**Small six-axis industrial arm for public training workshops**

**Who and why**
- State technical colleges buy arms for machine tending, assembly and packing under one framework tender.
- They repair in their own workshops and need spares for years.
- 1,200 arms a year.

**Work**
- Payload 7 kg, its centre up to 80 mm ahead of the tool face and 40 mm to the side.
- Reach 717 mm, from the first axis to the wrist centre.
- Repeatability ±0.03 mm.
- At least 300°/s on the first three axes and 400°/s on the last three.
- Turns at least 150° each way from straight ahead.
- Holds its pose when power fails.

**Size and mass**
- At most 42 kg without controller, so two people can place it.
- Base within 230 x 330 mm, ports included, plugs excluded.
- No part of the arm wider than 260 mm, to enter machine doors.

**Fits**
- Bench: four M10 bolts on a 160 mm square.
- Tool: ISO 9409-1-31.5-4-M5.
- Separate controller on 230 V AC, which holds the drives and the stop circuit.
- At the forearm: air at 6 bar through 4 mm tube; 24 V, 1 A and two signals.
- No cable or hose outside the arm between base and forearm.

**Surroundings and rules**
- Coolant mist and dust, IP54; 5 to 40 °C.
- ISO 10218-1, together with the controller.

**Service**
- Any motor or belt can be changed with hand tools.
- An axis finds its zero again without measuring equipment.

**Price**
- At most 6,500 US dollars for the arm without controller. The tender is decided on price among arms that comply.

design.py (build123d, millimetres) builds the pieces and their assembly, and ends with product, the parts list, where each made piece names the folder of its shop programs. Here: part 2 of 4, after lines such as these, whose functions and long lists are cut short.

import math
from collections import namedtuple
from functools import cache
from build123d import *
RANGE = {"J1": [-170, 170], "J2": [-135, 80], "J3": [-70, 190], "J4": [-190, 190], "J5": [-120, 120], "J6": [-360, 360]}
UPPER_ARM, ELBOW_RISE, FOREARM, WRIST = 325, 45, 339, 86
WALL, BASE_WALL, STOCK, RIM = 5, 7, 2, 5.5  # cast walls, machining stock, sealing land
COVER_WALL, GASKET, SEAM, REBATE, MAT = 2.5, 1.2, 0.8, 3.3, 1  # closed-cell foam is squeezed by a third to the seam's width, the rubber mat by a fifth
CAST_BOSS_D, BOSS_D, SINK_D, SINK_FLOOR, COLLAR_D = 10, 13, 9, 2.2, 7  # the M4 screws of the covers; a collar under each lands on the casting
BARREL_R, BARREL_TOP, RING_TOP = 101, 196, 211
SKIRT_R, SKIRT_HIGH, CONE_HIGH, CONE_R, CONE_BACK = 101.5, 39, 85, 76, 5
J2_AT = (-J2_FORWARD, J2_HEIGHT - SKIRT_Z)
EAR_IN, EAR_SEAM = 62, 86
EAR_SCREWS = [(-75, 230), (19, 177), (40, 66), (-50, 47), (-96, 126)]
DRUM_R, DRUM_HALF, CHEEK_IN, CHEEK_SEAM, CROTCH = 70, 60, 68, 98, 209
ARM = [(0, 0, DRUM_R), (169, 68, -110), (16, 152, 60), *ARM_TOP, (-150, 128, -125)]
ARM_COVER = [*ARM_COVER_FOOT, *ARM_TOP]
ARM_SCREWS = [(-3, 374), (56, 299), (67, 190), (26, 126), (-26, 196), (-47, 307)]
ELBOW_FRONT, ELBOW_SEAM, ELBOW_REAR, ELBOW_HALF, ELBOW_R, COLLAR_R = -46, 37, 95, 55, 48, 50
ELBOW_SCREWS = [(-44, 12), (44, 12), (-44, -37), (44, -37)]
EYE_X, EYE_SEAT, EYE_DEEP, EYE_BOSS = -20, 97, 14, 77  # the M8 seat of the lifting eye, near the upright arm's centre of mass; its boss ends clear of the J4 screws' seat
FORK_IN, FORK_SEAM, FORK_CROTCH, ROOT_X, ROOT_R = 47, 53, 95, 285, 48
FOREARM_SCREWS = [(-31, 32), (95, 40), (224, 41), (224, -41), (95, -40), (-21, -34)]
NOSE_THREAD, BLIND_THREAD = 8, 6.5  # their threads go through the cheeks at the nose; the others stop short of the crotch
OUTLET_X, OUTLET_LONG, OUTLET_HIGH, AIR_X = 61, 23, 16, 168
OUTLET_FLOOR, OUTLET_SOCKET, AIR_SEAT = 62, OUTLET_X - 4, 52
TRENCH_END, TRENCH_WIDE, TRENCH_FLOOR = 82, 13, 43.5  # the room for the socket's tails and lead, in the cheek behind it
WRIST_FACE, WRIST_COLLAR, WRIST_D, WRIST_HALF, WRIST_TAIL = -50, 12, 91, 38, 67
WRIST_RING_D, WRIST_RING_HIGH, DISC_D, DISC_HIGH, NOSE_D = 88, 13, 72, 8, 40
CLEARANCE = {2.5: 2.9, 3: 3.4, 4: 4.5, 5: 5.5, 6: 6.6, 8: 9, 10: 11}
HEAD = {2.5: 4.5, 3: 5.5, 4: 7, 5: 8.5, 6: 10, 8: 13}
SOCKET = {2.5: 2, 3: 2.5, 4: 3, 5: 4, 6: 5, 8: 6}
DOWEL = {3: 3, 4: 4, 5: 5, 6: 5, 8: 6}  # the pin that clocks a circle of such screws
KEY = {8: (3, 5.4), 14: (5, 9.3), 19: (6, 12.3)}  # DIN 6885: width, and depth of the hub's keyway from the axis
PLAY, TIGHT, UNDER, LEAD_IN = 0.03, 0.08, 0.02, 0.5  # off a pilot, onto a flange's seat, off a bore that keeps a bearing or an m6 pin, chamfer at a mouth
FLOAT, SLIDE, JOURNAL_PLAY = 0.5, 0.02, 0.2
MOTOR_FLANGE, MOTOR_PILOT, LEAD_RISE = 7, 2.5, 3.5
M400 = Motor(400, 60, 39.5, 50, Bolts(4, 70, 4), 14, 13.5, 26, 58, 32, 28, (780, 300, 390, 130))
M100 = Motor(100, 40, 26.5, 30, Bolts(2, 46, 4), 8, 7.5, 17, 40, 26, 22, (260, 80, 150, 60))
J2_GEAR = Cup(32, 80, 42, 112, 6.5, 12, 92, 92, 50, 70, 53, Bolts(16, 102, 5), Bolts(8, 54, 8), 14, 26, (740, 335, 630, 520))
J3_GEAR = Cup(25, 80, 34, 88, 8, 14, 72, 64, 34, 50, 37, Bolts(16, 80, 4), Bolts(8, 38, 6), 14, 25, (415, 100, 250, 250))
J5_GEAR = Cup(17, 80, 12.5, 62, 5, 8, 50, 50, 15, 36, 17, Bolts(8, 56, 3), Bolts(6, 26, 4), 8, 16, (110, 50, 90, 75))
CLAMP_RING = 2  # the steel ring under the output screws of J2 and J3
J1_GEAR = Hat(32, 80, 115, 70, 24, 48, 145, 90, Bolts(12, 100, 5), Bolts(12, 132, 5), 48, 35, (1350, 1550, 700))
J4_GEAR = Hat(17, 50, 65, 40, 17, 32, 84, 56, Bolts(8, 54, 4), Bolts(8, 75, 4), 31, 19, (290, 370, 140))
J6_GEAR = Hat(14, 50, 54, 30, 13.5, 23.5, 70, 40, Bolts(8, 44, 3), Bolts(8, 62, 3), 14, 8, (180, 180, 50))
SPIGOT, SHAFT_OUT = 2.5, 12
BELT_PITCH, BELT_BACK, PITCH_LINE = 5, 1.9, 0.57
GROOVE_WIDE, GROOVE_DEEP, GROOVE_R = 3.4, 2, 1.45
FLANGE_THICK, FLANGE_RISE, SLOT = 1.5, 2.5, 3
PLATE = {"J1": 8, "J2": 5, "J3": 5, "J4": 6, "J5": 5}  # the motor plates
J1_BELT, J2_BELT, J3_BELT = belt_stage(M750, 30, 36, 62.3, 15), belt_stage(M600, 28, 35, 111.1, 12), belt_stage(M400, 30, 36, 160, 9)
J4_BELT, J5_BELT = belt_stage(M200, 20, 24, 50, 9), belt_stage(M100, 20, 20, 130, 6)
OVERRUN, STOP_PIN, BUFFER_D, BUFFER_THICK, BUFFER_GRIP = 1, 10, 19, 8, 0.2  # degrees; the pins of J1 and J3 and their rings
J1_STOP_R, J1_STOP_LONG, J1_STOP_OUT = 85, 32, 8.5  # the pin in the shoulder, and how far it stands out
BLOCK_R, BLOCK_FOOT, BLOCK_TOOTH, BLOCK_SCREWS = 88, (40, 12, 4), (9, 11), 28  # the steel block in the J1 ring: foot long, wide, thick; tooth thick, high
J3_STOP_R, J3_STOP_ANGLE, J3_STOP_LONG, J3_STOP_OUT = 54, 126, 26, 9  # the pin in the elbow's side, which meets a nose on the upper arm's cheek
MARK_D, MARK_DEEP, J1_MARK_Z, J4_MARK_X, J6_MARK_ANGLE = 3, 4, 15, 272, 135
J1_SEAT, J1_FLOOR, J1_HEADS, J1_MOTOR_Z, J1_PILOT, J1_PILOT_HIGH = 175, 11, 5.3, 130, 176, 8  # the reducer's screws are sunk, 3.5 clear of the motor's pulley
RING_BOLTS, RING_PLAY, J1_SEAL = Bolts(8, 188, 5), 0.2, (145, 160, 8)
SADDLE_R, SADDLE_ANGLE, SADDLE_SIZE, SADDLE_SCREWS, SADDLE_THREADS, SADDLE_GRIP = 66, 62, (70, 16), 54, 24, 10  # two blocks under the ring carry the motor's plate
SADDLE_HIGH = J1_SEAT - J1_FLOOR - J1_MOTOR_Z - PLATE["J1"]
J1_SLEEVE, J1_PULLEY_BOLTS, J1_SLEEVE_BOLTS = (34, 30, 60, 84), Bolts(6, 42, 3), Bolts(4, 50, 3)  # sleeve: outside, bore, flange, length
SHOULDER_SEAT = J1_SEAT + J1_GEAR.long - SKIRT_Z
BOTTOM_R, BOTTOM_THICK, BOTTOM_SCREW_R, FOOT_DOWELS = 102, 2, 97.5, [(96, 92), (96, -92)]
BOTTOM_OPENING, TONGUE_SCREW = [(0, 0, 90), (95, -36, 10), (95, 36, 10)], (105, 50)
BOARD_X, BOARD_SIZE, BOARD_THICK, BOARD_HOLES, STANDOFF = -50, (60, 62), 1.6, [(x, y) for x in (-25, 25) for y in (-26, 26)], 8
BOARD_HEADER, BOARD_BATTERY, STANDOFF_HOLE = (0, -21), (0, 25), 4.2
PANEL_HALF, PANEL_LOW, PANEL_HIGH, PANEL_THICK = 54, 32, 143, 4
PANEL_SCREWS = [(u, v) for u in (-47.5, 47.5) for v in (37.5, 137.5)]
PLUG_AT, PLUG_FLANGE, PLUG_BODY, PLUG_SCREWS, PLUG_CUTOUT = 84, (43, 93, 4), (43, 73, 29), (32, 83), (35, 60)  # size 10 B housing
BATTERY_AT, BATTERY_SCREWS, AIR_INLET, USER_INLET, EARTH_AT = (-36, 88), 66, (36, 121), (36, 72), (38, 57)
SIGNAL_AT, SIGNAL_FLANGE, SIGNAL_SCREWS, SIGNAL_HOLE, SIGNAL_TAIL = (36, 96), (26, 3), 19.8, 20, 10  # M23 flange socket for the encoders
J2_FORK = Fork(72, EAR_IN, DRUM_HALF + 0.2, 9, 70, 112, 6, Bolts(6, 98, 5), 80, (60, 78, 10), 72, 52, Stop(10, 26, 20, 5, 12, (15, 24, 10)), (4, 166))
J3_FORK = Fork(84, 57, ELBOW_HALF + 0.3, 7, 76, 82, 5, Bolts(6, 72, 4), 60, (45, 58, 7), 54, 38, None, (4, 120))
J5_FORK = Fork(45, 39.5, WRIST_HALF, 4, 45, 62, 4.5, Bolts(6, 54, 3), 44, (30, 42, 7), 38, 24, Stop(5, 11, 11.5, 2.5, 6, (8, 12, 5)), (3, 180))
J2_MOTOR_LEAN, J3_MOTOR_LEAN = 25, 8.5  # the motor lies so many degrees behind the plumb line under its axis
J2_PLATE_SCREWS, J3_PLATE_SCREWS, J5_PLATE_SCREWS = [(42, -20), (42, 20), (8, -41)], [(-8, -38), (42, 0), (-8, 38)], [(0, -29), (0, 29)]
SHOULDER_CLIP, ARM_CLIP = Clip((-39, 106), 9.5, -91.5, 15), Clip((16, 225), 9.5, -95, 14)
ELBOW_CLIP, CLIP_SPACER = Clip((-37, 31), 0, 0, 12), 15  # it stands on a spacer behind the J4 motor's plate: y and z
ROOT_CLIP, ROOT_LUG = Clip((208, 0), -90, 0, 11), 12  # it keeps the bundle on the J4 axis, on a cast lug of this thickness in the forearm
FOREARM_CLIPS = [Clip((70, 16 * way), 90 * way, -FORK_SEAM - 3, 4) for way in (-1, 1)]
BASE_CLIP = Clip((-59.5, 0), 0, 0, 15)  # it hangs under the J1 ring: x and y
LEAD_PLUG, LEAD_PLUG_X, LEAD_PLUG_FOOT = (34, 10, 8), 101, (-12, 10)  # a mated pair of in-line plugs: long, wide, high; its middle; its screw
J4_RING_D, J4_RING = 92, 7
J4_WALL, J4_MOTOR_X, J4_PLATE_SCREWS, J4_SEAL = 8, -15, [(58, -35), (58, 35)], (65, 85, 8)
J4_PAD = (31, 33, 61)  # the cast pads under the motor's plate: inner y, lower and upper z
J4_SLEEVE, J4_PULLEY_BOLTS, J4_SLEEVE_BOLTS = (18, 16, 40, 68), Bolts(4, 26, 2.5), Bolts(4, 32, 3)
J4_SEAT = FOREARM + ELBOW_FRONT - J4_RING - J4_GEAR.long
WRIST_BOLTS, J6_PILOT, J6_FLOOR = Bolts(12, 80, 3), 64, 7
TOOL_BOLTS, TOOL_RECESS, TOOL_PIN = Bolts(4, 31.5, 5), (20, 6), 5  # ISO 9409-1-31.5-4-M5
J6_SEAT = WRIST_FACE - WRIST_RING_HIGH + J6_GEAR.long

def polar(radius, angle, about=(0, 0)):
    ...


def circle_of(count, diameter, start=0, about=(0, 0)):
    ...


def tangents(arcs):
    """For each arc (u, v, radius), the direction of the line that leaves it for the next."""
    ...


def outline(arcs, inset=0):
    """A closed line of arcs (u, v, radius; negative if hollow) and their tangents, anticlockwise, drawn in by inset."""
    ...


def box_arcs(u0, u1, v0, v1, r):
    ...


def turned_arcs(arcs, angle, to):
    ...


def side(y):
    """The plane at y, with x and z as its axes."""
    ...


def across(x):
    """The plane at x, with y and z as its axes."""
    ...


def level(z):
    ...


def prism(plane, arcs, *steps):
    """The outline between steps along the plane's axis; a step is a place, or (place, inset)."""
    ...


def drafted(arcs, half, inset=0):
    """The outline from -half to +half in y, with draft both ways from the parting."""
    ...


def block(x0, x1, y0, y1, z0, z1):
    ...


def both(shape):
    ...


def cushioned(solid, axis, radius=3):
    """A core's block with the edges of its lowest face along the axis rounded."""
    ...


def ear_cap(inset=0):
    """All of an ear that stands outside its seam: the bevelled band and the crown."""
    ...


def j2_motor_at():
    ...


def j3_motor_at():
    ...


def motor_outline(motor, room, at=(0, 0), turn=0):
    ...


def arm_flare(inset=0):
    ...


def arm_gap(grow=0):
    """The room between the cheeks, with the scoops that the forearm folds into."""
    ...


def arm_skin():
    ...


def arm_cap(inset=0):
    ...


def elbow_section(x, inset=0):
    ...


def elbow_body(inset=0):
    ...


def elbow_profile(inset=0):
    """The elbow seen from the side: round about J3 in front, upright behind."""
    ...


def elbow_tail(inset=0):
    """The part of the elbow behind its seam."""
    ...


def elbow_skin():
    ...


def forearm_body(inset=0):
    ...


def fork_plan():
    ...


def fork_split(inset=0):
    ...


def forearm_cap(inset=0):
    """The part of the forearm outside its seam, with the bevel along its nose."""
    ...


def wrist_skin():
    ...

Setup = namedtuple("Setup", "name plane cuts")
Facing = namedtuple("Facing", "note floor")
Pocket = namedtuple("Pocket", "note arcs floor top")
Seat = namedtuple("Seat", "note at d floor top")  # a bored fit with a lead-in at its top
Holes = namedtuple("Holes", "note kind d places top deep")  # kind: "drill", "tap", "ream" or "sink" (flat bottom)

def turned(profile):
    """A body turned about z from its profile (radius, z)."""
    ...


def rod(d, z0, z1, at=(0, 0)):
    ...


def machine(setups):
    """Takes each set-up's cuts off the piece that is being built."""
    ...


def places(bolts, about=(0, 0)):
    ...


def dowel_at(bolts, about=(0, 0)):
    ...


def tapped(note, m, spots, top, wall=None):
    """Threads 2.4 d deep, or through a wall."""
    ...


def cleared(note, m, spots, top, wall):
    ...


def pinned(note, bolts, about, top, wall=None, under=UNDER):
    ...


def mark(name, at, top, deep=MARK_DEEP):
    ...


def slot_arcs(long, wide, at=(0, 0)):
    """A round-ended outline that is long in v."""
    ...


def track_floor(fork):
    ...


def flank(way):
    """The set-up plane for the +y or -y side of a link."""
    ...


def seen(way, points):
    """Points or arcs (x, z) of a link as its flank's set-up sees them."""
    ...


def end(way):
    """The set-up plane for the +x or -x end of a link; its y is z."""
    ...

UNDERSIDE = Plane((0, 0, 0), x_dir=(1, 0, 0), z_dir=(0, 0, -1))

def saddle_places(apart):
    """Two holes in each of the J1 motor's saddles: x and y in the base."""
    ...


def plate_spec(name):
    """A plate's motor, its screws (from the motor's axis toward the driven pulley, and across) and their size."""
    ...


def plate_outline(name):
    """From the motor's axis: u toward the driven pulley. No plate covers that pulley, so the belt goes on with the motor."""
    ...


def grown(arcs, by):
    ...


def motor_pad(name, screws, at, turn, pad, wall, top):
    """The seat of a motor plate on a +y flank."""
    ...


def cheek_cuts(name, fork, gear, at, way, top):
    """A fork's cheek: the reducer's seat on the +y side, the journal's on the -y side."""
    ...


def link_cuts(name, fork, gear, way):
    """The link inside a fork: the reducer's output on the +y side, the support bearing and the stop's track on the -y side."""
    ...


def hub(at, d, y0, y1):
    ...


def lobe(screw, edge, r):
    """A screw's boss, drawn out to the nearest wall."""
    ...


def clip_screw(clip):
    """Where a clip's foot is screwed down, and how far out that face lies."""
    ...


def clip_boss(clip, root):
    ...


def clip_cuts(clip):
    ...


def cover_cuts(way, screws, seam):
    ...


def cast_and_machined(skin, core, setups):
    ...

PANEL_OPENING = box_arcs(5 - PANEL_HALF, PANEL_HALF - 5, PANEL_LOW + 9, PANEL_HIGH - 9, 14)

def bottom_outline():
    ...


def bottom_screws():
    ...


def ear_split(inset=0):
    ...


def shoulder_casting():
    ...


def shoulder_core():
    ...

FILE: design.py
def shoulder_setups():
    seat = -SHOULDER_SEAT
    setups = [Setup("underside", UNDERSIDE, [
        Facing("edge of the skirt", 0),
        Pocket("seat of the J1 output", [(0, 0, J1_STOP_R + BUFFER_D / 2 + 1)], seat, 0.5),
        Seat("J1 output pilot", (0, 0), J1_GEAR.spigot, seat - 8.5, seat),
        tapped("J1 output screws", J1_GEAR.out_bolts.m, places(J1_GEAR.out_bolts), seat, 12),
        pinned("J1 output dowel", J1_GEAR.out_bolts, (0, 0), seat),
        Holes("J1 stop pin", "ream", STOP_PIN - UNDER, [(J1_STOP_R, 0)], seat, J1_STOP_LONG - J1_STOP_OUT)])]
    for way, name in ((1, "belt side"), (-1, "cable side")):
        cuts = [Pocket("seam of the cover", seen(way, ear_split()), EAR_SEAM, 120), *cheek_cuts("J2", J2_FORK, J2_GEAR, J2_AT, way, EAR_SEAM + 1)]
        if way > 0:
            cuts += motor_pad("J2", J2_PLATE_SCREWS, j2_motor_at(), 90 + J2_MOTOR_LEAN, J2_FORK.pad, J2_FORK.pad - EAR_IN, EAR_SEAM + 1)
            cuts.append(mark("J1", (0, -J1_MARK_Z), SKIRT_R + 1, MARK_DEEP + 1))
        else:
            cuts += clip_cuts(SHOULDER_CLIP)
        setups.append(Setup(name, flank(way), [*cuts, cover_cuts(way, EAR_SCREWS, EAR_SEAM)]))
    return setups


@cache
def make_shoulder():
    return cast_and_machined(shoulder_casting(), shoulder_core(), shoulder_setups())


# ================================================================ upper arm
def stop_nose():
    """The nose beside J3 that the elbow's stop pin meets at each end of the range."""
    first, last = (J3_STOP_ANGLE - limit - way * OVERRUN for limit, way in zip(RANGE["J3"], (-1, 1)))
    face = lambda angle, way: turned_arcs([(u, way * (BUFFER_D / 2 + 2), 2) for u in (34, J3_STOP_R + 1.5)[::way]], angle, (0, UPPER_ARM))
    return [*face(first, 1), (*polar(J3_STOP_R - 12, (first + last) / 2 + 180, (0, UPPER_ARM)), 14), *face(last, -1)]


@cache
def arm_casting():
    with BuildPart() as arm:
        add(arm_skin())
        add([hub((0, UPPER_ARM), J3_GEAR.flange_d + 2, J3_FORK.inner, CHEEK_IN + 3), hub((0, UPPER_ARM), J3_FORK.flange_d + 2, -CHEEK_IN - 3, -J3_FORK.inner)])
        add(prism(side, stop_nose(), -CHEEK_IN - 3, -J3_FORK.inner))
        add(both(prism(side, [(0, 0, 60)], DRUM_HALF - 3, (DRUM_HALF + 1.5, 1))))
    return arm.solid()


@cache
def arm_core():
    j3, at, turn, face = (0, UPPER_ARM), j3_motor_at(), 90 + J3_MOTOR_LEAN, J2_FORK.pad - J2_GEAR.reach
    with BuildPart() as core:
        add(drafted(ARM, CHEEK_SEAM - 8, WALL - 0.5))
        add(block(-150, 150, WALL - DRUM_HALF, DRUM_HALF - WALL, -100, 420).fuse(*both(arm_flare(WALL + 0.5))), mode=Mode.INTERSECT)
        add(block(-150, 150, -120, 120, -100, CROTCH + 4), mode=Mode.INTERSECT)
        add(arm_gap(WALL - 0.5), mode=Mode.SUBTRACT)
        add(both(cushioned(prism(side, ARM_COVER, (CHEEK_IN + WALL, RIM), (CHEEK_SEAM + 8, RIM)), Axis.Y)))
        add(hub((0, 0), J2_GEAR.body_d + 12, face - J2_FORK.wall - STOCK, DRUM_HALF), mode=Mode.SUBTRACT)
        add(hub((0, 0), J2_FORK.bolts.pcd + J2_FORK.stop.buffer[0] + 8, -DRUM_HALF, 3.5 - track_floor(J2_FORK)), mode=Mode.SUBTRACT)
        add(clip_boss(ARM_CLIP, CHEEK_IN + 2), mode=Mode.SUBTRACT)
        add(hub((0, 0), J2_GEAR.body_d - 1, face + 4, DRUM_HALF + 8))
        add(hub((0, 0), J2_GEAR.out_d - 2 * STOCK, face + 1.5, face + 6))
        add(hub((0, 0), 34, 0, face + 3))
        add(hub((0, 0), J2_FORK.opening - 3, -DRUM_HALF - 8, -30))
        add(hub(j3, J3_GEAR.flange_d, CHEEK_IN, J3_FORK.pad + STOCK), mode=Mode.SUBTRACT)
        add(hub(j3, J3_FORK.flange_d, -J3_FORK.journal_pad - STOCK, -CHEEK_IN), mode=Mode.SUBTRACT)
        add(block(-150, 150, J3_FORK.pad - 8, J3_FORK.pad + STOCK, 90, CROTCH + 8), mode=Mode.SUBTRACT)
        add(hub(turned_arcs(J3_PLATE_SCREWS, turn, at)[1], 15, CHEEK_IN - 2, J3_FORK.pad), mode=Mode.SUBTRACT)
        for screw in ARM_SCREWS:
            add(both(prism(side, lobe(screw, outline(ARM_COVER), CAST_BOSS_D / 2), CHEEK_IN if screw[1] > CROTCH else CHEEK_SEAM - 15, CHEEK_SEAM + 10)), mode=Mode.SUBTRACT)
        add(prism(side, motor_outline(M400, 2, at, turn), 60, CHEEK_SEAM))
        add(hub(j3, J3_GEAR.body_d - 2 * STOCK, J3_FORK.inner - 8, CHEEK_SEAM))
        add(hub(j3, J3_FORK.pilot - 2 * STOCK, -CHEEK_SEAM, 8 - J3_FORK.inner))
    return core.solid()


def arm_setups():
    setups = []
    for way, name in ((1, "belt side"), (-1, "cable side")):
        cuts = [Facing("seam of the cover", CHEEK_SEAM), *cheek_cuts("J3", J3_FORK, J3_GEAR, (0, UPPER_ARM), way, CHEEK_SEAM + 1)]
        if way > 0:
            cuts += motor_pad("J3", J3_PLATE_SCREWS, j3_motor_at(), 90 + J3_MOTOR_LEAN, J3_FORK.pad, 8, CHEEK_SEAM + 1)
        else:
            cuts += clip_cuts(ARM_CLIP)
        cuts += [Pocket("face of the drum", [(0, 0, 62)], J2_FORK.link, DRUM_HALF + 4), *link_cuts("J2", J2_FORK, J2_GEAR, way)]
        setups.append(Setup(name, flank(way), [*cuts, cover_cuts(way, ARM_SCREWS, CHEEK_SEAM)]))
    return setups


@cache
def make_upper_arm():
    return cast_and_machined(arm_casting(), arm_core(), arm_setups())


# ================================================================ elbow
def j4_plate_places():
    """Seen along x: y and z."""
    return [(v, ELBOW_RISE - J4_BELT.centres + u) for u, v in J4_PLATE_SCREWS]


@cache
def elbow_core():
    inside, face = ELBOW_FRONT + J4_WALL + 1.5, J3_FORK.pad - J3_GEAR.reach
    with BuildPart() as core:
        add(elbow_body(WALL - 0.5))
        add(elbow_profile(WALL - 0.5), mode=Mode.INTERSECT)
        add(block(inside, ELBOW_SEAM + 12, -70, 70, -70, 110), mode=Mode.INTERSECT)
        add([hub((0, 0), J3_GEAR.out_d + 8, face - J3_FORK.wall - STOCK, 60), hub((0, 0), J3_GEAR.ring_d + 10, face - STOCK, 60)], mode=Mode.SUBTRACT)
        add(both(prism(across, box_arcs(J4_PAD[0], 70, *J4_PAD[1:], 5), ELBOW_FRONT, J4_MOTOR_X - PLATE["J4"] + STOCK)), mode=Mode.SUBTRACT)
        add(hub((0, 0), J3_FORK.bolts.pcd + 12, -60, J3_FORK.bearing[2] + 3 - ELBOW_HALF), mode=Mode.SUBTRACT)
        add(rod(18, EYE_BOSS, EYE_SEAT + 3, (EYE_X, 0)), mode=Mode.SUBTRACT)
        for y, z in ELBOW_SCREWS:
            reach = (y + math.copysign(6, y), z - 6 * (z < 0), 5.5)
            add(prism(across, [(y, z, CAST_BOSS_D / 2), reach], ELBOW_SEAM - 12, ELBOW_SEAM + 14), mode=Mode.SUBTRACT)
        add(hub((0, 0), 26, 30, ELBOW_HALF + 8))
        add(hub((0, 0), J3_FORK.opening - 3, -ELBOW_HALF - 8, -30))
        add(prism(across, [(0, ELBOW_RISE, J4_GEAR.pilot / 2 - STOCK)], ELBOW_FRONT - 10, inside + 5))
    return core.solid()


def elbow_setups():
    j4, front, bolts = (0, ELBOW_RISE), -ELBOW_FRONT, J4_GEAR.bolts
    pad, (y, z) = J4_MOTOR_X - PLATE["J4"], j4_plate_places()[1]
    seat = [(y - 6, z - 17, 7), (y + 2.5, z - 17, 7), (y, z + 1, 9), (y - 6, z + 2, 7)]
    stop_pin = Holes("J3 stop pin", "ream", STOP_PIN - UNDER, [polar(J3_STOP_R, J3_STOP_ANGLE)], J3_FORK.link, J3_STOP_LONG - J3_STOP_OUT)
    return [Setup("belt side", flank(1), [Facing("side", J3_FORK.link), *link_cuts("J3", J3_FORK, J3_GEAR, 1)]),
            Setup("cable side", flank(-1), [Facing("side", J3_FORK.link), *link_cuts("J3", J3_FORK, J3_GEAR, -1), stop_pin]),
            Setup("back", end(1), [
                Facing("seam of the cover", ELBOW_SEAM),
                Pocket("seat of the J4 screws", [(*j4, 31)], ELBOW_FRONT + J4_WALL, ELBOW_SEAM + 1),
                *[Pocket("seat of the J4 motor plate", [(way * u, v, r) for u, v, r in seat[::way]], pad, ELBOW_SEAM + 1) for way in (-1, 1)],
                tapped("cover screws", 4, ELBOW_SCREWS, ELBOW_SEAM)._replace(deep=8.2)]),
            Setup("front", end(-1), [
                Facing("seat of the J4 ring", front),
                Seat("pilot of the J4 ring", j4, J4_GEAR.pilot, front - J4_WALL - 1, front),
                cleared("J4 reducer screws", bolts.m, places(bolts, j4), front, J4_WALL),
                pinned("J4 reducer dowel", bolts, j4, front, J4_WALL, under=0)]),
            Setup("pads", end(1), [tapped("J4 motor plate screws", 4, j4_plate_places(), pad)._replace(deep=11)]),
            Setup("top", Plane.XY, [
                Pocket("seat of the lifting eye", [(EYE_X, 0, 13)], EYE_SEAT, EYE_SEAT + 4),
                tapped("lifting eye", 8, [(EYE_X, 0)], EYE_SEAT)._replace(deep=EYE_DEEP)])]


@cache
def make_elbow():
    return cast_and_machined(elbow_skin(), elbow_core(), elbow_setups())


# ================================================================ forearm
def fork_gap():
    return prism(level, box_arcs(-90, FORK_CROTCH, -FORK_IN, FORK_IN, 10), -70, 70)


@cache
def forearm_casting():
    seam = FORK_SEAM + STOCK
    with BuildPart() as forearm:
        add(forearm_body())
        add(fork_gap(), mode=Mode.SUBTRACT)
        add(both(hub((0, 0), 71, J5_FORK.inner, FORK_IN + 2)))
        add(prism(side, [(OUTLET_SOCKET - 20, 0, TRENCH_WIDE / 2 + 4), (FORK_CROTCH - 5, 0, TRENCH_WIDE / 2 + 4)], -FORK_IN - 2, -J5_FORK.inner))
        add(prism(level, [(AIR_X, 0, 10)], 45, (AIR_SEAT + STOCK, 2)))
        add(drafted(fork_plan(), 70, 0.4), mode=Mode.INTERSECT)
        add(both(prism(side, fork_split(STOCK), seam, (seam + 25, -0.8))), mode=Mode.SUBTRACT)
    return forearm.solid()


@cache
def forearm_core():
    at, high, (lug, seat) = (J5_BELT.centres, 0), 43.5, clip_screw(ROOT_CLIP)
    with BuildPart() as core:
        add(prism(side, box_arcs(FORK_CROTCH + WALL, 232, -high, high, 10), -FORK_SEAM - 8, FORK_SEAM + 8))
        add(cushioned(prism(across, box_arcs(-48, 48, 1 - high, high - 1, 14), 215, J4_SEAT - J4_WALL), -Axis.X))
        add(block(FORK_CROTCH, J5_BELT.centres + 30, J5_FORK.inner, J5_FORK.pad + STOCK, -50, 50), mode=Mode.SUBTRACT)
        for x, z in FOREARM_SCREWS:
            if x > 0:
                add(both(prism(side, [(x, z, 5.5), (x, z + math.copysign(6, z), 6)], FORK_SEAM - 13, FORK_SEAM + 10)), mode=Mode.SUBTRACT)
        add(rod(18, high - 3, 60, (AIR_X, 0)), mode=Mode.SUBTRACT)
        add(prism(side, [(*lug, 6), (lug[0], -high, 6.5)], -seat - STOCK, ROOT_LUG - seat), mode=Mode.SUBTRACT)
        add(prism(side, motor_outline(M100, 2, at), 30, FORK_SEAM))
        add(prism(across, [(0, 0, J4_GEAR.spigot / 2 - STOCK)], 230, J4_SEAT + 5))
        add(prism(across, [(0, 0, J4_GEAR.out_d / 2 - STOCK)], J4_SEAT + STOCK, ROOT_X + 10))
    return core.solid()


def cheek_cores():
    """The cored bores of the forearm's cheeks."""
    return [hub((0, 0), J5_GEAR.body_d - 2 * STOCK, J5_FORK.inner - 6, FORK_SEAM + 8), hub((0, 0), J5_FORK.pilot - 2 * STOCK, -FORK_SEAM - 8, 6 - J5_FORK.inner)]


def lead_plug_screws():
    return [(LEAD_PLUG_X + LEAD_PLUG_FOOT[0], clip.at[1] + math.copysign(LEAD_PLUG_FOOT[1], clip.at[1])) for clip in FOREARM_CLIPS]


def forearm_setups():
    setups = []
    for way, name in ((1, "belt side"), (-1, "cable side")):
        cuts = [Pocket("seam of the cover", seen(way, fork_split()), FORK_SEAM, 75), *cheek_cuts("J5", J5_FORK, J5_GEAR, (0, 0), way, FORK_SEAM + 1)]
        if way > 0:
            cuts += motor_pad("J5", J5_PLATE_SCREWS, (J5_BELT.centres, 0), 180, J5_FORK.pad, J5_FORK.pad - J5_FORK.inner, FORK_SEAM + 1)
        else:
            cuts += [tapped("cable clip and plug screws", 4, [*[clip_screw(clip)[0] for clip in FOREARM_CLIPS], *lead_plug_screws()], FORK_SEAM, FORK_SEAM - FORK_IN + 2.5),
                     Pocket("trench behind the tool's socket", [(x, 0, TRENCH_WIDE / 2) for x in (OUTLET_SOCKET, TRENCH_END)], TRENCH_FLOOR, FORK_SEAM + 1), *clip_cuts(ROOT_CLIP)]
        cuts += [cover_cuts(way, [s for s in FOREARM_SCREWS if s[0] < 0], FORK_SEAM)._replace(note="cover screws at the nose", deep=NOSE_THREAD),
                 cover_cuts(way, [s for s in FOREARM_SCREWS if s[0] > 0], FORK_SEAM)._replace(deep=BLIND_THREAD)]
        setups.append(Setup(name, flank(way), cuts))
    bolts, seal = J4_GEAR.out_bolts, ROOT_X - J4_SEAL[2]
    return [*setups, Setup("root", end(1), [
                Facing("end of the root", ROOT_X),
                Pocket("room for the J4 reducer", [(0, 0, J4_GEAR.out_d / 2 + 0.2)], J4_SEAT, ROOT_X + 1),
                Seat("seat of the J4 seal", (0, 0), J4_SEAL[1], seal, ROOT_X),
                Seat("J4 output pilot", (0, 0), J4_GEAR.spigot, J4_SEAT - J4_WALL - 1, J4_SEAT),
                tapped("J4 output screws", bolts.m, places(bolts), J4_SEAT, J4_WALL),
                pinned("J4 output dowel", bolts, (0, 0), J4_SEAT, J4_WALL)._replace(places=[polar(bolts.pcd / 2, 180)])]),
            Setup("top", Plane.XY, [
                Pocket("seat of the air fitting", [(AIR_X, 0, 12)], AIR_SEAT, AIR_SEAT + 4),
                tapped("air fitting", 8, [(AIR_X, 0)], AIR_SEAT, 11.5),
                mark("J4", (J4_MARK_X, 0), ROOT_R + 2)])]


@cache
def make_forearm():
    return cast_and_machined(forearm_casting(), [forearm_core(), *cheek_cores()], forearm_setups())


# ================================================================ wrist body
@cache
def wrist_core():
    face = J5_FORK.pad - J5_GEAR.reach
    with BuildPart() as core:
        add(cushioned(prism(across, box_arcs(-27.5, 26.5, -26, 26, 6), WRIST_FACE, WRIST_TAIL - WALL - 1), -Axis.X))
        add(block(WRIST_FACE, J5_GEAR.ring_d / 2 + 5, face - J5_FORK.wall - STOCK, 40, -40, 40), mode=Mode.SUBTRACT)
        add(prism(across, [(0, 0, J6_PILOT / 2 - STOCK)], WRIST_FACE - 10, J6_SEAT + J6_FLOOR + 2))
        add(block(WRIST_FACE - 1, WRIST_FACE + 13, -40, 40, -40, 40) - prism(across, [(0, 0, J6_PILOT / 2 - STOCK)], -70, 0), mode=Mode.SUBTRACT)
        add(hub((0, 0), J5_FORK.opening - 3, -WRIST_HALF - 8, -20))
        add(hub((0, 0), 14, 20, WRIST_HALF + 8))
    return core.solid()


def wrist_setups():
    face = -WRIST_FACE
    sides = box_arcs(WRIST_FACE + WRIST_COLLAR + 1.5, 70, -50, 50, 8)
    return [Setup("belt side", flank(1), [Pocket("side", sides, WRIST_HALF, 48), *link_cuts("J5", J5_FORK, J5_GEAR, 1)]),
            Setup("cable side", flank(-1), [Pocket("side", sides, WRIST_HALF, 48), *link_cuts("J5", J5_FORK, J5_GEAR, -1)]),
            Setup("front", end(-1), [
                Facing("seat of the wrist ring", face),
                Seat("pilot of the wrist ring", (0, 0), J6_PILOT, face - 13.5, face),
                tapped("wrist ring screws", WRIST_BOLTS.m, circle_of(WRIST_BOLTS.count, WRIST_BOLTS.pcd), face)._replace(deep=8),
                pinned("wrist ring dowel", WRIST_BOLTS, (0, 0), face)._replace(places=[polar(WRIST_BOLTS.pcd / 2, J6_MARK_ANGLE)])])]


@cache
def make_wrist_body():
    return cast_and_machined(wrist_skin(), wrist_core(), wrist_setups())


# ================================================================ moulded covers and their gaskets
Shell = namedtuple("Shell", "rim outside room")  # rim: the parting plane, its z the pull


def shell(rim, outside, room, screws):
    """A cover's outside with its screw wells and collars, and the room inside it less their bosses."""
    lean = math.tan(math.radians(0.8))
    well = turned([(0, -1), (2.25, -1), (2.25, SINK_FLOOR), (SINK_D / 2, SINK_FLOOR), (SINK_D / 2 + 70 * lean, 70), (0, 70)])
    boss = turned([(0, -2), (BOSS_D / 2 - 0.2, -2), (BOSS_D / 2 - 0.2 + 70 * lean, 70), (0, 70)])
    spots = [rim.location * Pos(*at) for at in screws]
    outside = outside.fuse(*[at * rod(COLLAR_D, -SEAM, 1) for at in spots])
    return Shell(rim, outside.cut(*[at * well for at in spots]).solid(), max(room.cut(*[at * boss for at in spots]).solids(), key=lambda s: s.volume))


def mirrored(form):
    return Shell(flank(-1).offset(form.rim.origin.Y), form.outside.mirror(Plane.XZ), form.room.mirror(Plane.XZ))


@cache
def ear_shell(way=1):
    if way < 0:
        return mirrored(ear_shell())
    foot = EAR_SEAM + SEAM
    outside = ear_cap() & prism(side, ear_split(0.5), foot, (foot + 40, 1))
    room = ear_cap(COVER_WALL) & prism(side, ear_split(0.5 + COVER_WALL), foot - 1, (foot + 40, 1))
    return shell(flank(1).offset(foot), outside.solid(), room.solid(), seen(1, EAR_SCREWS))


@cache
def arm_shell(way=1):
    return mirrored(arm_shell()) if way < 0 else shell(flank(1).offset(CHEEK_SEAM + SEAM), arm_cap(), arm_cap(COVER_WALL), seen(1, ARM_SCREWS))


def outlet_outline():
    reach = (OUTLET_LONG - OUTLET_HIGH) / 2
    return [(OUTLET_X - reach, 0, OUTLET_HIGH / 2), (OUTLET_X + reach, 0, OUTLET_HIGH / 2)]


@cache
def forearm_shell(way=1):
    form = shell(flank(1).offset(FORK_SEAM + SEAM), forearm_cap(), forearm_cap(COVER_WALL), seen(1, FOREARM_SCREWS)) if way > 0 else mirrored(forearm_shell())
    if way > 0:
        return form
    pocket = prism(side, outlet_outline(), -OUTLET_FLOOR, (-75, -0.4)).fuse(hub((OUTLET_SOCKET, 0), 8.2, -70, 2 - OUTLET_FLOOR))
    return Shell(form.rim, form.outside.cut(pocket).solid(), form.room.cut(prism(side, outlet_outline(), (2 - OUTLET_FLOOR, -2), (-75, -2.4))).solid())


@cache
def elbow_shell():
    return shell(end(1).offset(ELBOW_SEAM + SEAM), elbow_tail(), elbow_tail(COVER_WALL), ELBOW_SCREWS)


def cover(form):
    with BuildPart() as piece:
        add(form.outside)
        add(form.room, mode=Mode.SUBTRACT)
    return piece.solid()


def make_shoulder_cover(way):
    return cover(ear_shell(way))


def make_arm_cover(way):
    return cover(arm_shell(way))


def make_forearm_cover(way):
    return cover(forearm_shell(way))


def make_elbow_cover():
    return cover(elbow_shell())


def gasket(outer, inner, screws):
    """A flat seal between two outlines, with an eye at each screw."""
    with BuildPart() as piece:
        with BuildSketch():
            add(Face(outer))
            add(Face(inner), mode=Mode.SUBTRACT)
            add([Face(outline(lobe(screw, outer, COLLAR_D / 2 + 3.2))) for screw in screws])
            add(Face(outer), mode=Mode.INTERSECT)
            with Locations(*screws):
                Circle(COLLAR_D / 2 + 0.1, mode=Mode.SUBTRACT)
        extrude(amount=GASKET)
    return piece.solid()


def rim_of(form):
    """The edge of a cover on its parting plane."""
    flat = form.rim.to_local_coords(form.outside)
    return max(flat.faces().filter_by(Plane.XY), key=lambda f: f.area * (abs(f.center().Z) < 0.01)).outer_wire()


def cover_gasket(form, screws):
    rim = rim_of(form)
    return gasket(rim, rim.offset_2d(-5), screws)


def make_shoulder_gasket():
    return cover_gasket(ear_shell(), seen(1, EAR_SCREWS))


def make_arm_gasket():
    return cover_gasket(arm_shell(), seen(1, ARM_SCREWS))


def make_forearm_gasket():
    return cover_gasket(forearm_shell(), seen(1, FOREARM_SCREWS))


def make_elbow_gasket():
    return gasket(elbow_section(ELBOW_SEAM, 0.1), elbow_section(ELBOW_SEAM, 5), ELBOW_SCREWS)


def panel_outline():
    return box_arcs(-PANEL_HALF, PANEL_HALF, PANEL_LOW, PANEL_HIGH, 8)


def make_panel_gasket():
    return flat_piece(grown(PANEL_OPENING, REBATE - 0.2), [PANEL_OPENING], [], GASKET)


def make_bottom_gasket():
    return flat_piece(grown(BOTTOM_OPENING, REBATE - 0.2), [BOTTOM_OPENING], [], GASKET)


# ================================================================ turned pieces: a profile (radius, z) and the holes milled after it
Round = namedtuple("Round", "profile setups")
SEAL_GROOVE = {2: (1.55, 2.7), 1.5: (1.15, 2.1)}  # O-ring cord: depth and width of its groove


def eased(profile):
    """A profile whose corners (radius, z, chamfer) are chamfered."""
    out = []
    for k, (r, z, *size) in enumerate(profile):
        for other in (profile[k - 1], profile[(k + 1) % len(profile)]) if size else (None,):
            step = size[0] / math.dist((r, z), other[:2]) if size else 0
            out.append((r + (other[0] - r) * step, z + (other[1] - z) * step) if size else (r, z))
    return out


def ring_groove(d, z, cord):
    """The four corners of an O-ring's groove in an outside diameter, from below."""
    deep, wide = SEAL_GROOVE[cord]
    return [(d / 2, z - wide / 2), (d / 2 - deep, z - wide / 2), (d / 2 - deep, z + wide / 2), (d / 2, z + wide / 2)]


def sunk(note, m, spots, top, wall, deep):
    return [cleared(note, m, spots, top, wall), Holes(f"{note}, heads", "sink", HEAD[m] + (1 if m > 3 else 0.5), spots, top, deep)]


def round_piece(spec):
    with BuildPart() as piece:
        with BuildSketch(Plane.XZ):
            Polygon(*eased(spec.profile), align=None)
        revolve(axis=Axis.Z)
        machine(spec.setups)
    return piece.solid()

def block_arcs():
    return slot_arcs(*BLOCK_FOOT[:2])


def block_screws():
    return [(0, way * BLOCK_SCREWS / 2) for way in (-1, 1)]


def j1_ring():
    """The bright ring on the base; its dish carries the J1 reducer. Origin: the face that lies on the base."""
    c, top, seat, pilot = LEAD_IN, RING_TOP - BARREL_TOP, J1_SEAT - BARREL_TOP, J1_PILOT - RING_PLAY
    low, bolts, seal = seat - J1_FLOOR, J1_GEAR.bolts, top - J1_SEAL[2] - 1
    profile = [(J1_GEAR.pilot / 2, low, c), (81, low, 2), (81, -J1_PILOT_HIGH), (pilot / 2, -J1_PILOT_HIGH, 1), *ring_groove(pilot, -J1_PILOT_HIGH / 2, 2), (pilot / 2, 0),
               (BARREL_R - 1, 0, c), (BARREL_R - 1, top, c), (J1_SEAL[1] / 2, top, 1), (J1_SEAL[1] / 2, seal), (76, seal, c), (76, seat), (J1_GEAR.pilot / 2, seat, c)]
    return Round(profile, [
        Setup("top", Plane.XY, [*sunk("screws into the base", RING_BOLTS.m, places(RING_BOLTS), top, top, 5.5),
                                Pocket("seat of the stop block", turned_arcs(grown(block_arcs(), 0.05), 0, (-BLOCK_R, 0)), top - BLOCK_FOOT[2], top + 1),
                                tapped("stop block screws", 5, turned_arcs(block_screws(), 0, (-BLOCK_R, 0)), top - BLOCK_FOOT[2])._replace(deep=7)]),
        Setup("underside", UNDERSIDE, [*sunk("reducer screws", bolts.m, places(bolts), -low, J1_FLOOR, J1_HEADS), pinned("reducer dowel", bolts, (0, 0), -low, J1_FLOOR),
                                       tapped("saddle screws", 5, saddle_places(SADDLE_SCREWS), -low, J1_FLOOR), pinned("dowel in the base", RING_BOLTS, (0, 0), 0, under=0),
                                       tapped("cable clip screw", 4, [clip_screw(BASE_CLIP)[0]], -low)._replace(deep=7)]),
        Setup("rim", flank(1), [mark("J1", (0, -top / 2), BARREL_R - 1)])])


def j4_ring():
    c, bolts, pilot, bore = LEAD_IN, J4_GEAR.bolts, J4_GEAR.pilot, J4_GEAR.shaft / 2 + 2.5
    profile = [(bore, -3, 0.3), ((pilot - PLAY) / 2, -3, c), ((pilot - PLAY) / 2, 0), (J4_RING_D / 2, 0, c), (J4_RING_D / 2, J4_RING, 1), (pilot / 2, J4_RING, c),
               (pilot / 2, J4_RING - SPIGOT - 0.5), (bore, J4_RING - SPIGOT - 0.5, c)]
    return Round(profile, [Setup("front", Plane.XY, [cleared("reducer screws", bolts.m, places(bolts), J4_RING, J4_RING), pinned("reducer dowel", bolts, (0, 0), J4_RING, J4_RING)]),
                           Setup("rim", flank(1), [mark("J4", (0, -J4_RING / 2), J4_RING_D / 2)])])


def wrist_ring():
    """The bright ring at the wrist; it carries the J6 reducer and motor. Origin: the face that lies on the wrist body."""
    c, pilot, seat, bolts, room = LEAD_IN, J6_PILOT - PLAY, WRIST_FACE - J6_SEAT, J6_GEAR.bolts, (DISC_D + 1) / 2
    low, step = seat - J6_FLOOR, seat + J6_GEAR.step - 0.5
    profile = [(J6_GEAR.pilot / 2, low, c), (pilot / 2 - 4, low, 0.8), (pilot / 2 - 4, seat - 2), (pilot / 2, seat - 2, 0.8), *ring_groove(pilot, -7, 1.5), (pilot / 2, 0), (WRIST_RING_D / 2, 0, c), (WRIST_RING_D / 2, WRIST_RING_HIGH, c),
               (room, WRIST_RING_HIGH, 0.3), (room, step), (J6_GEAR.fixed_d / 2 + 0.5, step, 0.3), (J6_GEAR.fixed_d / 2 + 0.5, seat), (J6_GEAR.pilot / 2, seat, c)]
    return Round(profile, [
        Setup("front", Plane.XY, [cleared("screws into the wrist body", WRIST_BOLTS.m, circle_of(WRIST_BOLTS.count, WRIST_BOLTS.pcd), WRIST_RING_HIGH, WRIST_RING_HIGH),
                                  Holes("hole of the dowel, whose mouth is the J6 zero mark", "ream", MARK_D, [polar(WRIST_BOLTS.pcd / 2, J6_MARK_ANGLE)], WRIST_RING_HIGH, WRIST_RING_HIGH + 1)]),
        Setup("back", UNDERSIDE, [*sunk("reducer screws", bolts.m, places(bolts), -low, J6_FLOOR, 3.2), pinned("reducer dowel", bolts, (0, 0), -low, J6_FLOOR),
                                  tapped("motor screws", M100.bolts.m, places(M100.bolts), -low, J6_FLOOR)])])


def tool_flange():
    """Origin: the face on the J6 output. The nose carries the pattern of ISO 9409-1-31.5-4-M5."""
    c, top, bolts, (recess, deep) = LEAD_IN, WRIST + WRIST_FACE - WRIST_RING_HIGH, J6_GEAR.out_bolts, TOOL_RECESS
    profile = [(6, SPIGOT + 0.5, c), (J6_GEAR.spigot / 2, SPIGOT + 0.5), (J6_GEAR.spigot / 2, 0, c), (DISC_D / 2, 0, 0.3), (DISC_D / 2, DISC_HIGH, 0.8), (NOSE_D / 2, DISC_HIGH),
               (NOSE_D / 2, top, 1), (recess / 2, top, c), (recess / 2, top - deep), (6, top - deep, c)]
    return Round(profile, [Setup("front", Plane.XY, [
        *sunk("screws into the J6 output", bolts.m, places(bolts), DISC_HIGH, DISC_HIGH, 3.2), pinned("J6 output dowel", bolts, (0, 0), DISC_HIGH, DISC_HIGH),
        tapped("tool screws", TOOL_BOLTS.m, places(TOOL_BOLTS), top)._replace(deep=9), Holes("tool pin", "ream", TOOL_PIN, [polar(TOOL_BOLTS.pcd / 2, 90)], top, 7),
        mark("J6", polar(bolts.pcd / 2, J6_MARK_ANGLE), DISC_HIGH)])])


def journal(fork):
    """The hollow pin that carries a link's support bearing and passes the cables. Origin: the face on the cheek."""
    c, (inner, _, wide), bore = LEAD_IN, fork.bearing, fork.bore / 2
    cheek, shoulder, lip = fork.inner - fork.journal_pad, fork.link - fork.journal_pad, inner / 2 + wide / 4
    seat, pilot, (pin, angle), thick = (inner - SLIDE) / 2, (fork.pilot - JOURNAL_PLAY) / 2, fork.zero, fork.flange
    profile = [(bore, shoulder - wide, 1), (seat, shoulder - wide, c), (seat, shoulder + FLOAT), (lip, shoulder + FLOAT), (lip, cheek), (pilot, cheek, c),
               (pilot, 0), (fork.flange_d / 2, 0, 0.3), (fork.flange_d / 2, thick, c), (bore, thick, 2.5)]
    if fork.stop:
        clocking = cleared("stop key screws", fork.stop.m, key_screws(fork, dowel_at(fork.bolts)), thick, thick)
    else:
        clocking = Holes("hole for the dowel", "drill", DOWEL[fork.bolts.m] + JOURNAL_PLAY, [dowel_at(fork.bolts)], thick, thick + 0.5)
    return Round(profile, [Setup("flange", Plane.XY, [cleared("screws", fork.bolts.m, places(fork.bolts), thick, thick), clocking,
                                                      tapped("plug of the zero pin hole", pin + 1, [polar(fork.bolts.pcd / 2, angle)], thick, thick)])])


def sleeve_shell(sizes, bolts):
    """The moulded tube that keeps the cables off a hollow reducer's fast shaft; its sizes hold at the flange."""
    outer, bore, flange, long = sizes
    taper = long * math.tan(math.radians(0.55))
    outside = turned([(0, -long), (outer / 2 - taper, -long), (outer / 2, 0), (flange / 2 - 0.1, 0), (flange / 2, 3), (0, 3)])
    room = turned([(0, -long - 1), (bore / 2 - taper, -long - 1), (bore / 2, 0), (bore / 2 + 0.5, 1.8), (bore / 2 + 1.8, 3), (bore / 2 + 1.8, 4), (0, 4)])
    return Shell(UNDERSIDE.offset(-3), outside.cut(*[rod(CLEARANCE[bolts.m], -1, 4, at) for at in places(bolts)]).solid(), room)


def make_j1_ring():
    return round_piece(j1_ring())


def make_j4_ring():
    return round_piece(j4_ring())


def make_wrist_ring():
    return round_piece(wrist_ring())


def make_tool_flange():
    return round_piece(tool_flange())


def make_journal(fork):
    return round_piece(journal(fork))


def make_sleeve(sizes, bolts):
    return cover(sleeve_shell(sizes, bolts))


# ================================================================ milled pieces: the stops' steel parts and the J1 motor's saddles
def key_screws(fork, at=(0, 0)):
    return [(at[0], at[1] + way * (fork.stop.long - fork.stop.wide) / 2) for way in (-1, 1)]


def key_cuts(fork):
    return [tapped("screws", fork.stop.m, key_screws(fork), 0)._replace(deep=round(2.8 * fork.stop.m))]


def block_cuts():
    (long, wide, _), (tooth, high) = BLOCK_FOOT, BLOCK_TOOTH
    steps = [Pocket("step beside the tooth", box_arcs(-wide - 6, wide + 6, *sorted((way * tooth / 2, way * long)), 6), 0, high + 1) for way in (-1, 1)]
    return [*steps, cleared("screws", 5, block_screws(), 0, BLOCK_FOOT[2])]


def saddle_cuts():
    pair = lambda apart: [(0, way * apart / 2) for way in (-1, 1)]
    return [*sunk("screws into the ring", 5, pair(SADDLE_SCREWS), SADDLE_HIGH, SADDLE_HIGH, SADDLE_HIGH - SADDLE_GRIP), tapped("motor plate screws", 5, pair(SADDLE_THREADS), SADDLE_HIGH)._replace(deep=13)]


def make_stop_key(fork):
    """Origin: the middle of the face that lies under the journal's flange."""
    with BuildPart() as key:
        with BuildSketch():
            SlotOverall(fork.stop.long, fork.stop.wide, rotation=90)
        extrude(amount=-fork.stop.high)
        machine([Setup("top", Plane.XY, key_cuts(fork))])
    return key.solid()


def make_stop_block():
    """Origin: the middle of its foot's top, flush with the J1 ring."""
    with BuildPart() as piece:
        with BuildSketch(level(-BLOCK_FOOT[2])):
            SlotOverall(*BLOCK_FOOT[:2], rotation=90)
        extrude(amount=BLOCK_FOOT[2] + BLOCK_TOOTH[1])
        machine([Setup("top", Plane.XY, block_cuts())])
    return piece.solid()


def make_saddle():
    """Origin: the middle of the face that lies on the J1 ring."""
    with BuildPart() as saddle:
        with BuildSketch():
            Rectangle(*SADDLE_SIZE[::-1])
        extrude(amount=SADDLE_HIGH)
        machine([Setup("top", Plane.XY, saddle_cuts())])
    return saddle.solid()


# ================================================================ pulleys and belts; a pulley's origin is the middle of its teeth
def tip_radius(teeth):
    return teeth * BELT_PITCH / math.tau - PITCH_LINE


def toothed_section(teeth):
    """A toothed bar's section, with a tooth on +x: lands, straight flanks and round groove bottoms. The lands' edges are left sharp."""
    tip, mouth = tip_radius(teeth), GROOVE_WIDE / 2
    lip, centre = math.sqrt(tip**2 - mouth**2), tip - GROOVE_DEEP + GROOVE_R
    foot = polar(GROOVE_R, math.degrees(math.atan2(mouth, lip - centre) + math.acos(GROOVE_R / math.hypot(mouth, lip - centre))), (centre, 0))
    groove = [(lip, -mouth), (foot[0], -foot[1]), (tip - GROOVE_DEEP, 0), foot, (lip, mouth), polar(tip, 180 / teeth)]
    points, edges = [p for k in range(teeth) for p in turned_arcs(groove, 360 * (k + 0.5) / teeth, (0, 0))], []
    for k in range(0, len(points), len(groove)):
        a, b, c, d, e, land = points[k:k + len(groove)]
        edges += [Edge.make_line(a, b), Edge.make_three_point_arc(b, c, d), Edge.make_line(d, e), Edge.make_three_point_arc(e, land, points[(k + len(groove)) % len(points)])]
    return Wire(edges)


def flange_seat(teeth):
    return round(2 * (tip_radius(teeth) - GROOVE_DEEP) - 2)


def set_screw_of(shaft):
    return 4 if shaft > 8 else 3


Pulley = namedtuple("Pulley", "teeth blank shaft")  # blank: what the lathe leaves of the toothed bar


def flanged_pulley(belt, shaft):
    half, seat, tip = belt.wide / 2 + 0.5, (flange_seat(belt.small) + TIGHT) / 2, tip_radius(belt.small) + 0.1
    out = half + FLANGE_THICK
    profile = [(shaft / 2, -out, LEAD_IN), (seat, -out, 0.3), (seat, -half), (tip, -half), (tip, half), (seat, half), (seat, out, 0.3), (shaft / 2, out, LEAD_IN)]
    return Pulley(belt.small, Round(profile, []), shaft)


def plain_pulley(belt, shaft):
    """A driven pulley has no flanges, so that the belt slides onto it."""
    half, tip = belt.wide / 2 + 0.5, tip_radius(belt.large) + 0.1
    return Pulley(belt.large, Round([(shaft / 2, -half, LEAD_IN), (tip, -half), (tip, half), (shaft / 2, half, LEAD_IN)], []), shaft)


def hollow_pulley(belt, gear, bolts, below):
    """It is screwed to the end of a reducer's hollow shaft, which lies `below` above the middle of its teeth."""
    half, tip, neck = belt.wide / 2 + 0.5, tip_radius(belt.large) + 0.1, gear.shaft / 2 + 2
    profile = [(gear.bore / 2, -half, 0.3), (tip, -half), (tip, half), (neck, half), (neck, below + 2, 0.3), (gear.shaft / 2, below + 2, LEAD_IN), (gear.shaft / 2, below), (gear.bore / 2, below)]
    return Pulley(belt.large, Round(profile, [Setup("face", UNDERSIDE, [cleared("screws", bolts.m, places(bolts), half, half + below)])]), None)


J1_PULLEY_REACH = J1_SEAT - SHAFT_OUT - J1_MOTOR_Z - J1_BELT.at
J4_PULLEY_REACH = J4_MOTOR_X - J4_BELT.at - ELBOW_FRONT + J4_RING - SHAFT_OUT


def pulley_specs():
    return {**{f"{j} motor pulley": flanged_pulley(belt, MOTORS[j].shaft) for j, belt in BELTS.items()},
            **{f"{j} driven pulley": plain_pulley(BELTS[j], gear.shaft) for j, (_, _, gear) in FORKS.items()},
            "J1 driven pulley": hollow_pulley(J1_BELT, J1_GEAR, J1_PULLEY_BOLTS, J1_PULLEY_REACH), "J4 driven pulley": hollow_pulley(J4_BELT, J4_GEAR, J4_PULLEY_BOLTS, J4_PULLEY_REACH)}


@cache
def make_pulley(name):
    spec = pulley_specs()[name]
    with BuildPart() as pulley:
        with BuildSketch():
            add(Face(toothed_section(spec.teeth)))
        extrude(amount=20, both=True)
        add(round_piece(spec.blank), mode=Mode.INTERSECT)
        if spec.shaft:
            wide, deep = KEY[spec.shaft]
            add(block(0, deep, -wide / 2, wide / 2, -20, 20), mode=Mode.SUBTRACT)
            add(prism(across, [(0, 0, set_screw_of(spec.shaft) / 2)], -40, 0), mode=Mode.SUBTRACT)
    return pulley.solid()


def pulley_flange(teeth):
    inner, outer = flange_seat(teeth) / 2, round(tip_radius(teeth) + FLANGE_RISE)
    return Round([(inner, 0, 0.3), (outer, 0, 0.5), (outer, FLANGE_THICK), (inner, FLANGE_THICK)], [])


def make_pulley_flange(teeth):
    return round_piece(pulley_flange(teeth))


def belt_length(belt):
    small, large = (teeth * BELT_PITCH / math.tau for teeth in (belt.small, belt.large))
    return round((2 * belt.centres + math.pi * (small + large) + (large - small) ** 2 / belt.centres) / BELT_PITCH) * BELT_PITCH


def make_belt(belt):
    """From the motor's pulley along +x; the teeth are drawn on the free runs only."""
    arcs = [(0, 0, tip_radius(belt.small) + 0.01), (belt.centres, 0, tip_radius(belt.large) + 0.01)]
    way = tangents(arcs)[0]
    rise = GROOVE_DEEP - GROOVE_R
    teeth = [turned_arcs([(along, rise - arcs[0][2])], math.degrees(way), (0, 0))[0] for along in range(16, round(belt.centres) - 16, BELT_PITCH)]
    with BuildPart() as piece:
        with BuildSketch():
            add(Face(outline(arcs, -BELT_BACK), [outline(arcs)]))
            with Locations(*[(u, v * run) for u, v in teeth for run in (1, -1)]):
                Circle(GROOVE_R)
        extrude(amount=belt.wide / 2, both=True)
    return piece.solid()


# ================================================================ laser-cut plates
def plate_openings(name):
    """The motor's pilot, and the slots that let the belt be tightened."""
    motor, screws, m = plate_spec(name)
    r = max(CLEARANCE[m], 0.75 * PLATE[name]) / 2
    return [[(0, 0, motor.pilot / 2 + 0.15)], *[[(u - SLOT / 2, v, r), (u + SLOT / 2, v, r)] for u, v in screws]]


def flat_piece(edge, openings, holes, thick):
    """holes: (diameter, places); tapped holes are drawn at their thread's size."""
    with BuildPart() as piece:
        with BuildSketch():
            add(Face(outline(edge)))
            for arcs in openings:
                add(Face(outline(arcs)), mode=Mode.SUBTRACT)
            for d, spots in holes:
                with Locations(*spots):
                    Circle(d / 2, mode=Mode.SUBTRACT)
        extrude(amount=thick)
    return piece.solid()


def plate_threads(name):
    """The motor's screws; the J4 plate also carries the spacer of the elbow's cable clip."""
    bolts, (y, z) = plate_spec(name)[0].bolts, clip_screw(ELBOW_CLIP)[0]
    return [(bolts.m, places(bolts)), *[(4, [(z - ELBOW_RISE + J4_BELT.centres, y)])] * (name == "J4")]


def make_motor_plate(name):
    return flat_piece(plate_outline(name), plate_openings(name), plate_threads(name), PLATE[name])


def clamp_ring(gear):
    """Edge, openings and holes of the ring under a reducer's output screws; it hangs on the output dowel."""
    bolts = gear.out_bolts
    return [(0, 0, bolts.pcd / 2 + bolts.m)], [[(0, 0, bolts.pcd / 2 - bolts.m)]], [(CLEARANCE[bolts.m], places(bolts)), (DOWEL[bolts.m] + 0.3, [dowel_at(bolts)])]


def make_clamp_ring(gear):
    return flat_piece(*clamp_ring(gear), CLAMP_RING)


def make_buffer_ring():
    return flat_piece([(0, 0, BUFFER_D / 2)], [], [(STOP_PIN - BUFFER_GRIP, [(0, 0)])], BUFFER_THICK)


def make_buffer(fork):
    wide, long, thick = fork.stop.buffer
    return flat_piece(grown(slot_arcs(long, wide), BUFFER_GRIP / 2), [], [], thick)


def board_places():
    return [(BOARD_X + x, y) for x, y in BOARD_HOLES]


def make_bottom_plate():
    return flat_piece(bottom_outline(), [], [(CLEARANCE[4], bottom_screws()), (STANDOFF_HOLE, board_places())], BOTTOM_THICK)


def plug_screws():
    return [(u * PLUG_SCREWS[0] / 2, PLUG_AT + v * PLUG_SCREWS[1] / 2) for u in (-1, 1) for v in (-1, 1)]


def battery_screws():
    return [(BATTERY_AT[0], BATTERY_AT[1] + v * BATTERY_SCREWS / 2) for v in (-1, 1)]


def plug_cutout():
    wide, high = PLUG_CUTOUT
    return box_arcs(-wide / 2, wide / 2, PLUG_AT - high / 2, PLUG_AT + high / 2, 2)


def signal_screws(at=SIGNAL_AT):
    return circle_of(4, SIGNAL_SCREWS * math.sqrt(2), 45, at)


def panel_threads():
    return [(4, [*plug_screws(), EARTH_AT]), (3, battery_screws()), (2.5, signal_screws())]


def panel_holes():
    return [(CLEARANCE[4], PANEL_SCREWS), (CLEARANCE[8], [AIR_INLET]), (8.3, [USER_INLET]), (SIGNAL_HOLE + 0.3, [SIGNAL_AT])]


def make_connector_plate():
    return flat_piece(panel_outline(), [plug_cutout()], [*panel_holes(), *panel_threads()], PANEL_THICK)


def board_outline():
    return box_arcs(-BOARD_SIZE[0] / 2, BOARD_SIZE[0] / 2, -BOARD_SIZE[1] / 2, BOARD_SIZE[1] / 2, 3)


def make_board():
    return flat_piece(board_outline(), [], [(3.2, BOARD_HOLES)], BOARD_THICK)


def make_outlet_mat():
    return flat_piece(grown(outlet_outline(), -0.3), [], [(8, [(OUTLET_SOCKET, 0)])], MAT)


# ================================================================ bought parts
def with_socket(profile, m, top, deep):
    with BuildPart() as screw:
        add(turned(profile))
        with BuildSketch(level(top)):
            RegularPolygon(m / 2, 6, major_radius=False)
        extrude(amount=-deep, mode=Mode.SUBTRACT)
    return screw.solid()


@cache
def cap_screw(m, long):
    return with_socket(eased([(0, -long), (m / 2, -long, 0.12 * m), (m / 2, 0), (HEAD[m] / 2, 0), (HEAD[m] / 2, m, 0.08 * m), (0, m)]), SOCKET[m], m, 0.55 * m)


@cache
def button_screw(m, long):
    head = [(0.95 * m, 0), (0.95 * m, 0.08 * m), (0.86 * m, 0.22 * m), (0.66 * m, 0.41 * m), (0.39 * m, 0.55 * m), (0, 0.55 * m)]
    return with_socket(eased([(0, -long), (m / 2, -long, 0.12 * m), (m / 2, 0), *head]), m / 2 + 0.5, 0.55 * m, 0.35 * m)


@cache
def set_screw(m, long):
    return with_socket(eased([(0, -long), (m / 2, -long, 0.12 * m), (m / 2, 0), (0, 0)]), m / 2, 0, 0.4 * long)


@cache
def dowel(d, long):
    return turned(eased([(0, 0), (d / 2, 0, 0.1 * d), (d / 2, long, 0.1 * d), (0, long)]))


def tube(inner, outer, z0, z1):
    return turned([(inner / 2, z0), (outer / 2, z0), (outer / 2, z1), (inner / 2, z1)])


WASHER = {4: (4.3, 9, 0.8), 5: (5.3, 10, 1)}


@cache
def washer(m):
    return tube(*WASHER[m][:2], 0, WASHER[m][2])


def ring_bore(d, cord):
    return round(2 * (d - 2 * SEAL_GROOVE[cord][0])) / 2


def o_ring(d, cord):
    """The ring for a groove in the diameter d."""
    return Solid.make_torus((ring_bore(d, cord) + cord) / 2, cord / 2)


def lip_seal(inner, outer, wide):
    return turned([(inner / 2, 1), (inner / 2 + 2, 0), (outer / 2, 0), (outer / 2, wide), (outer / 2 - 1.5, wide), (outer / 2 - 1.5, 2), (inner / 2 + 3, 2), (inner / 2 + 2.5, wide - 2), (inner / 2, wide - 3)])


def bearing_ring(fork, outer):
    """The row of balls is drawn as a bead on the inner ring, which runs in the outer ring's raceway."""
    bore, across_d, wide = fork.bearing
    middle, ball = (bore + across_d) / 2, (across_d - bore) / 4
    row = lambda play: Solid.make_torus(middle / 2, ball / 2 + play, level(wide / 2))
    return (tube(middle + 0.2, across_d, 0, wide) - row(0.05) if outer else tube(bore, middle - 0.2, 0, wide) + row(0)).solid()


def keyed(shaft, z0, z1):
    wide, deep = KEY[shaft]
    return block(0, deep - 0.2, (PLAY - wide) / 2, (wide - PLAY) / 2, z0, z1)


def drill_through(d, spots, z0, z1):
    add([rod(d, z0, z1, at) for at in spots], mode=Mode.SUBTRACT)


def dowel_hole(bolts, mouth, bottom):
    """A bought unit's hole for the pin that clocks it, with a lead-in at its mouth."""
    r, way = (DOWEL[bolts.m] + UNDER) / 2, math.copysign(1, bottom - mouth)
    add(Pos(*dowel_at(bolts)) * turned([(0, mouth), (r + LEAD_IN, mouth), (r, mouth + way * LEAD_IN), (r, bottom), (0, bottom)]), mode=Mode.SUBTRACT)


def motor_frame(motor, z0, z1):
    """A length of a motor's square frame, with its corners relieved for the screws."""
    half = motor.frame / 2
    with BuildPart() as frame:
        add(block(-half, half, -half, half, z0, z1) & rod(2 * motor.corner, z0, z1))
        for x, y in circle_of(4, motor.bolts.pcd, 45):
            add(prism(level, [(x, y, motor.bolts.m + 0.2), (1.6 * x, 1.6 * y, 3 * motor.bolts.m)], z0, min(z1, -MOTOR_FLANGE)), mode=Mode.SUBTRACT)
    return frame.solid()


@cache
def motor_stator(motor):
    with BuildPart() as stator:
        add([motor_frame(motor, -motor.stator, 0), rod(motor.pilot - PLAY, 0, MOTOR_PILOT)])
        add([rod(motor.frame * 0.55 + 1, -motor.stator, -10), rod(motor.shaft + 3.1, -11, 5)], mode=Mode.SUBTRACT)
        drill_through(CLEARANCE[motor.bolts.m], places(motor.bolts), -MOTOR_FLANGE - 1, 1)
    return stator.solid()


@cache
def motor_rotor(motor):
    tail, shaft = -motor.stator - motor.brake - motor.encoder / 2, (motor.shaft - 0.01) / 2
    profile = [(0, tail), (motor.shaft * 0.4, tail), (motor.shaft * 0.4, 4 - motor.stator), (motor.frame * 0.275, 4 - motor.stator), (motor.frame * 0.275, -13),
               (motor.shaft / 2 + 1.5, -13), (motor.shaft / 2 + 1.5, motor.seat), (shaft, motor.seat), (shaft, motor.shaft_long, LEAD_IN), (0, motor.shaft_long)]
    return turned(eased(profile)).fuse(keyed(motor.shaft, motor.seat + 1, motor.shaft_long - 1)).solid()


@cache
def motor_brake(motor):
    return (motor_frame(motor, -motor.stator - motor.brake, -motor.stator) - rod(motor.shaft * 0.8 + 0.1, -200, 0)).solid()


def motor_plug(motor, which):
    """The outer end of the power (1) or encoder (-1) plug or lead outlet, which stand on +x."""
    return Vector(motor.frame / 2 + (LEAD_RISE + 2.2 if motor.leads else -0.5), which * motor.frame * 0.14, -motor.stator - motor.brake - motor.encoder / 2)


@cache
def motor_encoder(motor):
    top, half = -motor.stator - motor.brake, motor.frame * 0.11
    with BuildPart() as cap:
        add(turned(eased([(0, top - motor.encoder), (motor.frame * 0.36, top - motor.encoder, 2), (motor.frame * 0.36, top), (0, top)])))
        for which in (-1, 1):
            x, y, _ = motor_plug(motor, which)
            add(block(0, x, y - half, y + half, top - motor.encoder + 1, top - 2))
        add(rod(motor.shaft * 0.8 + 0.1, top - motor.encoder / 2 - 1, top + 1), mode=Mode.SUBTRACT)
    return cap.solid()
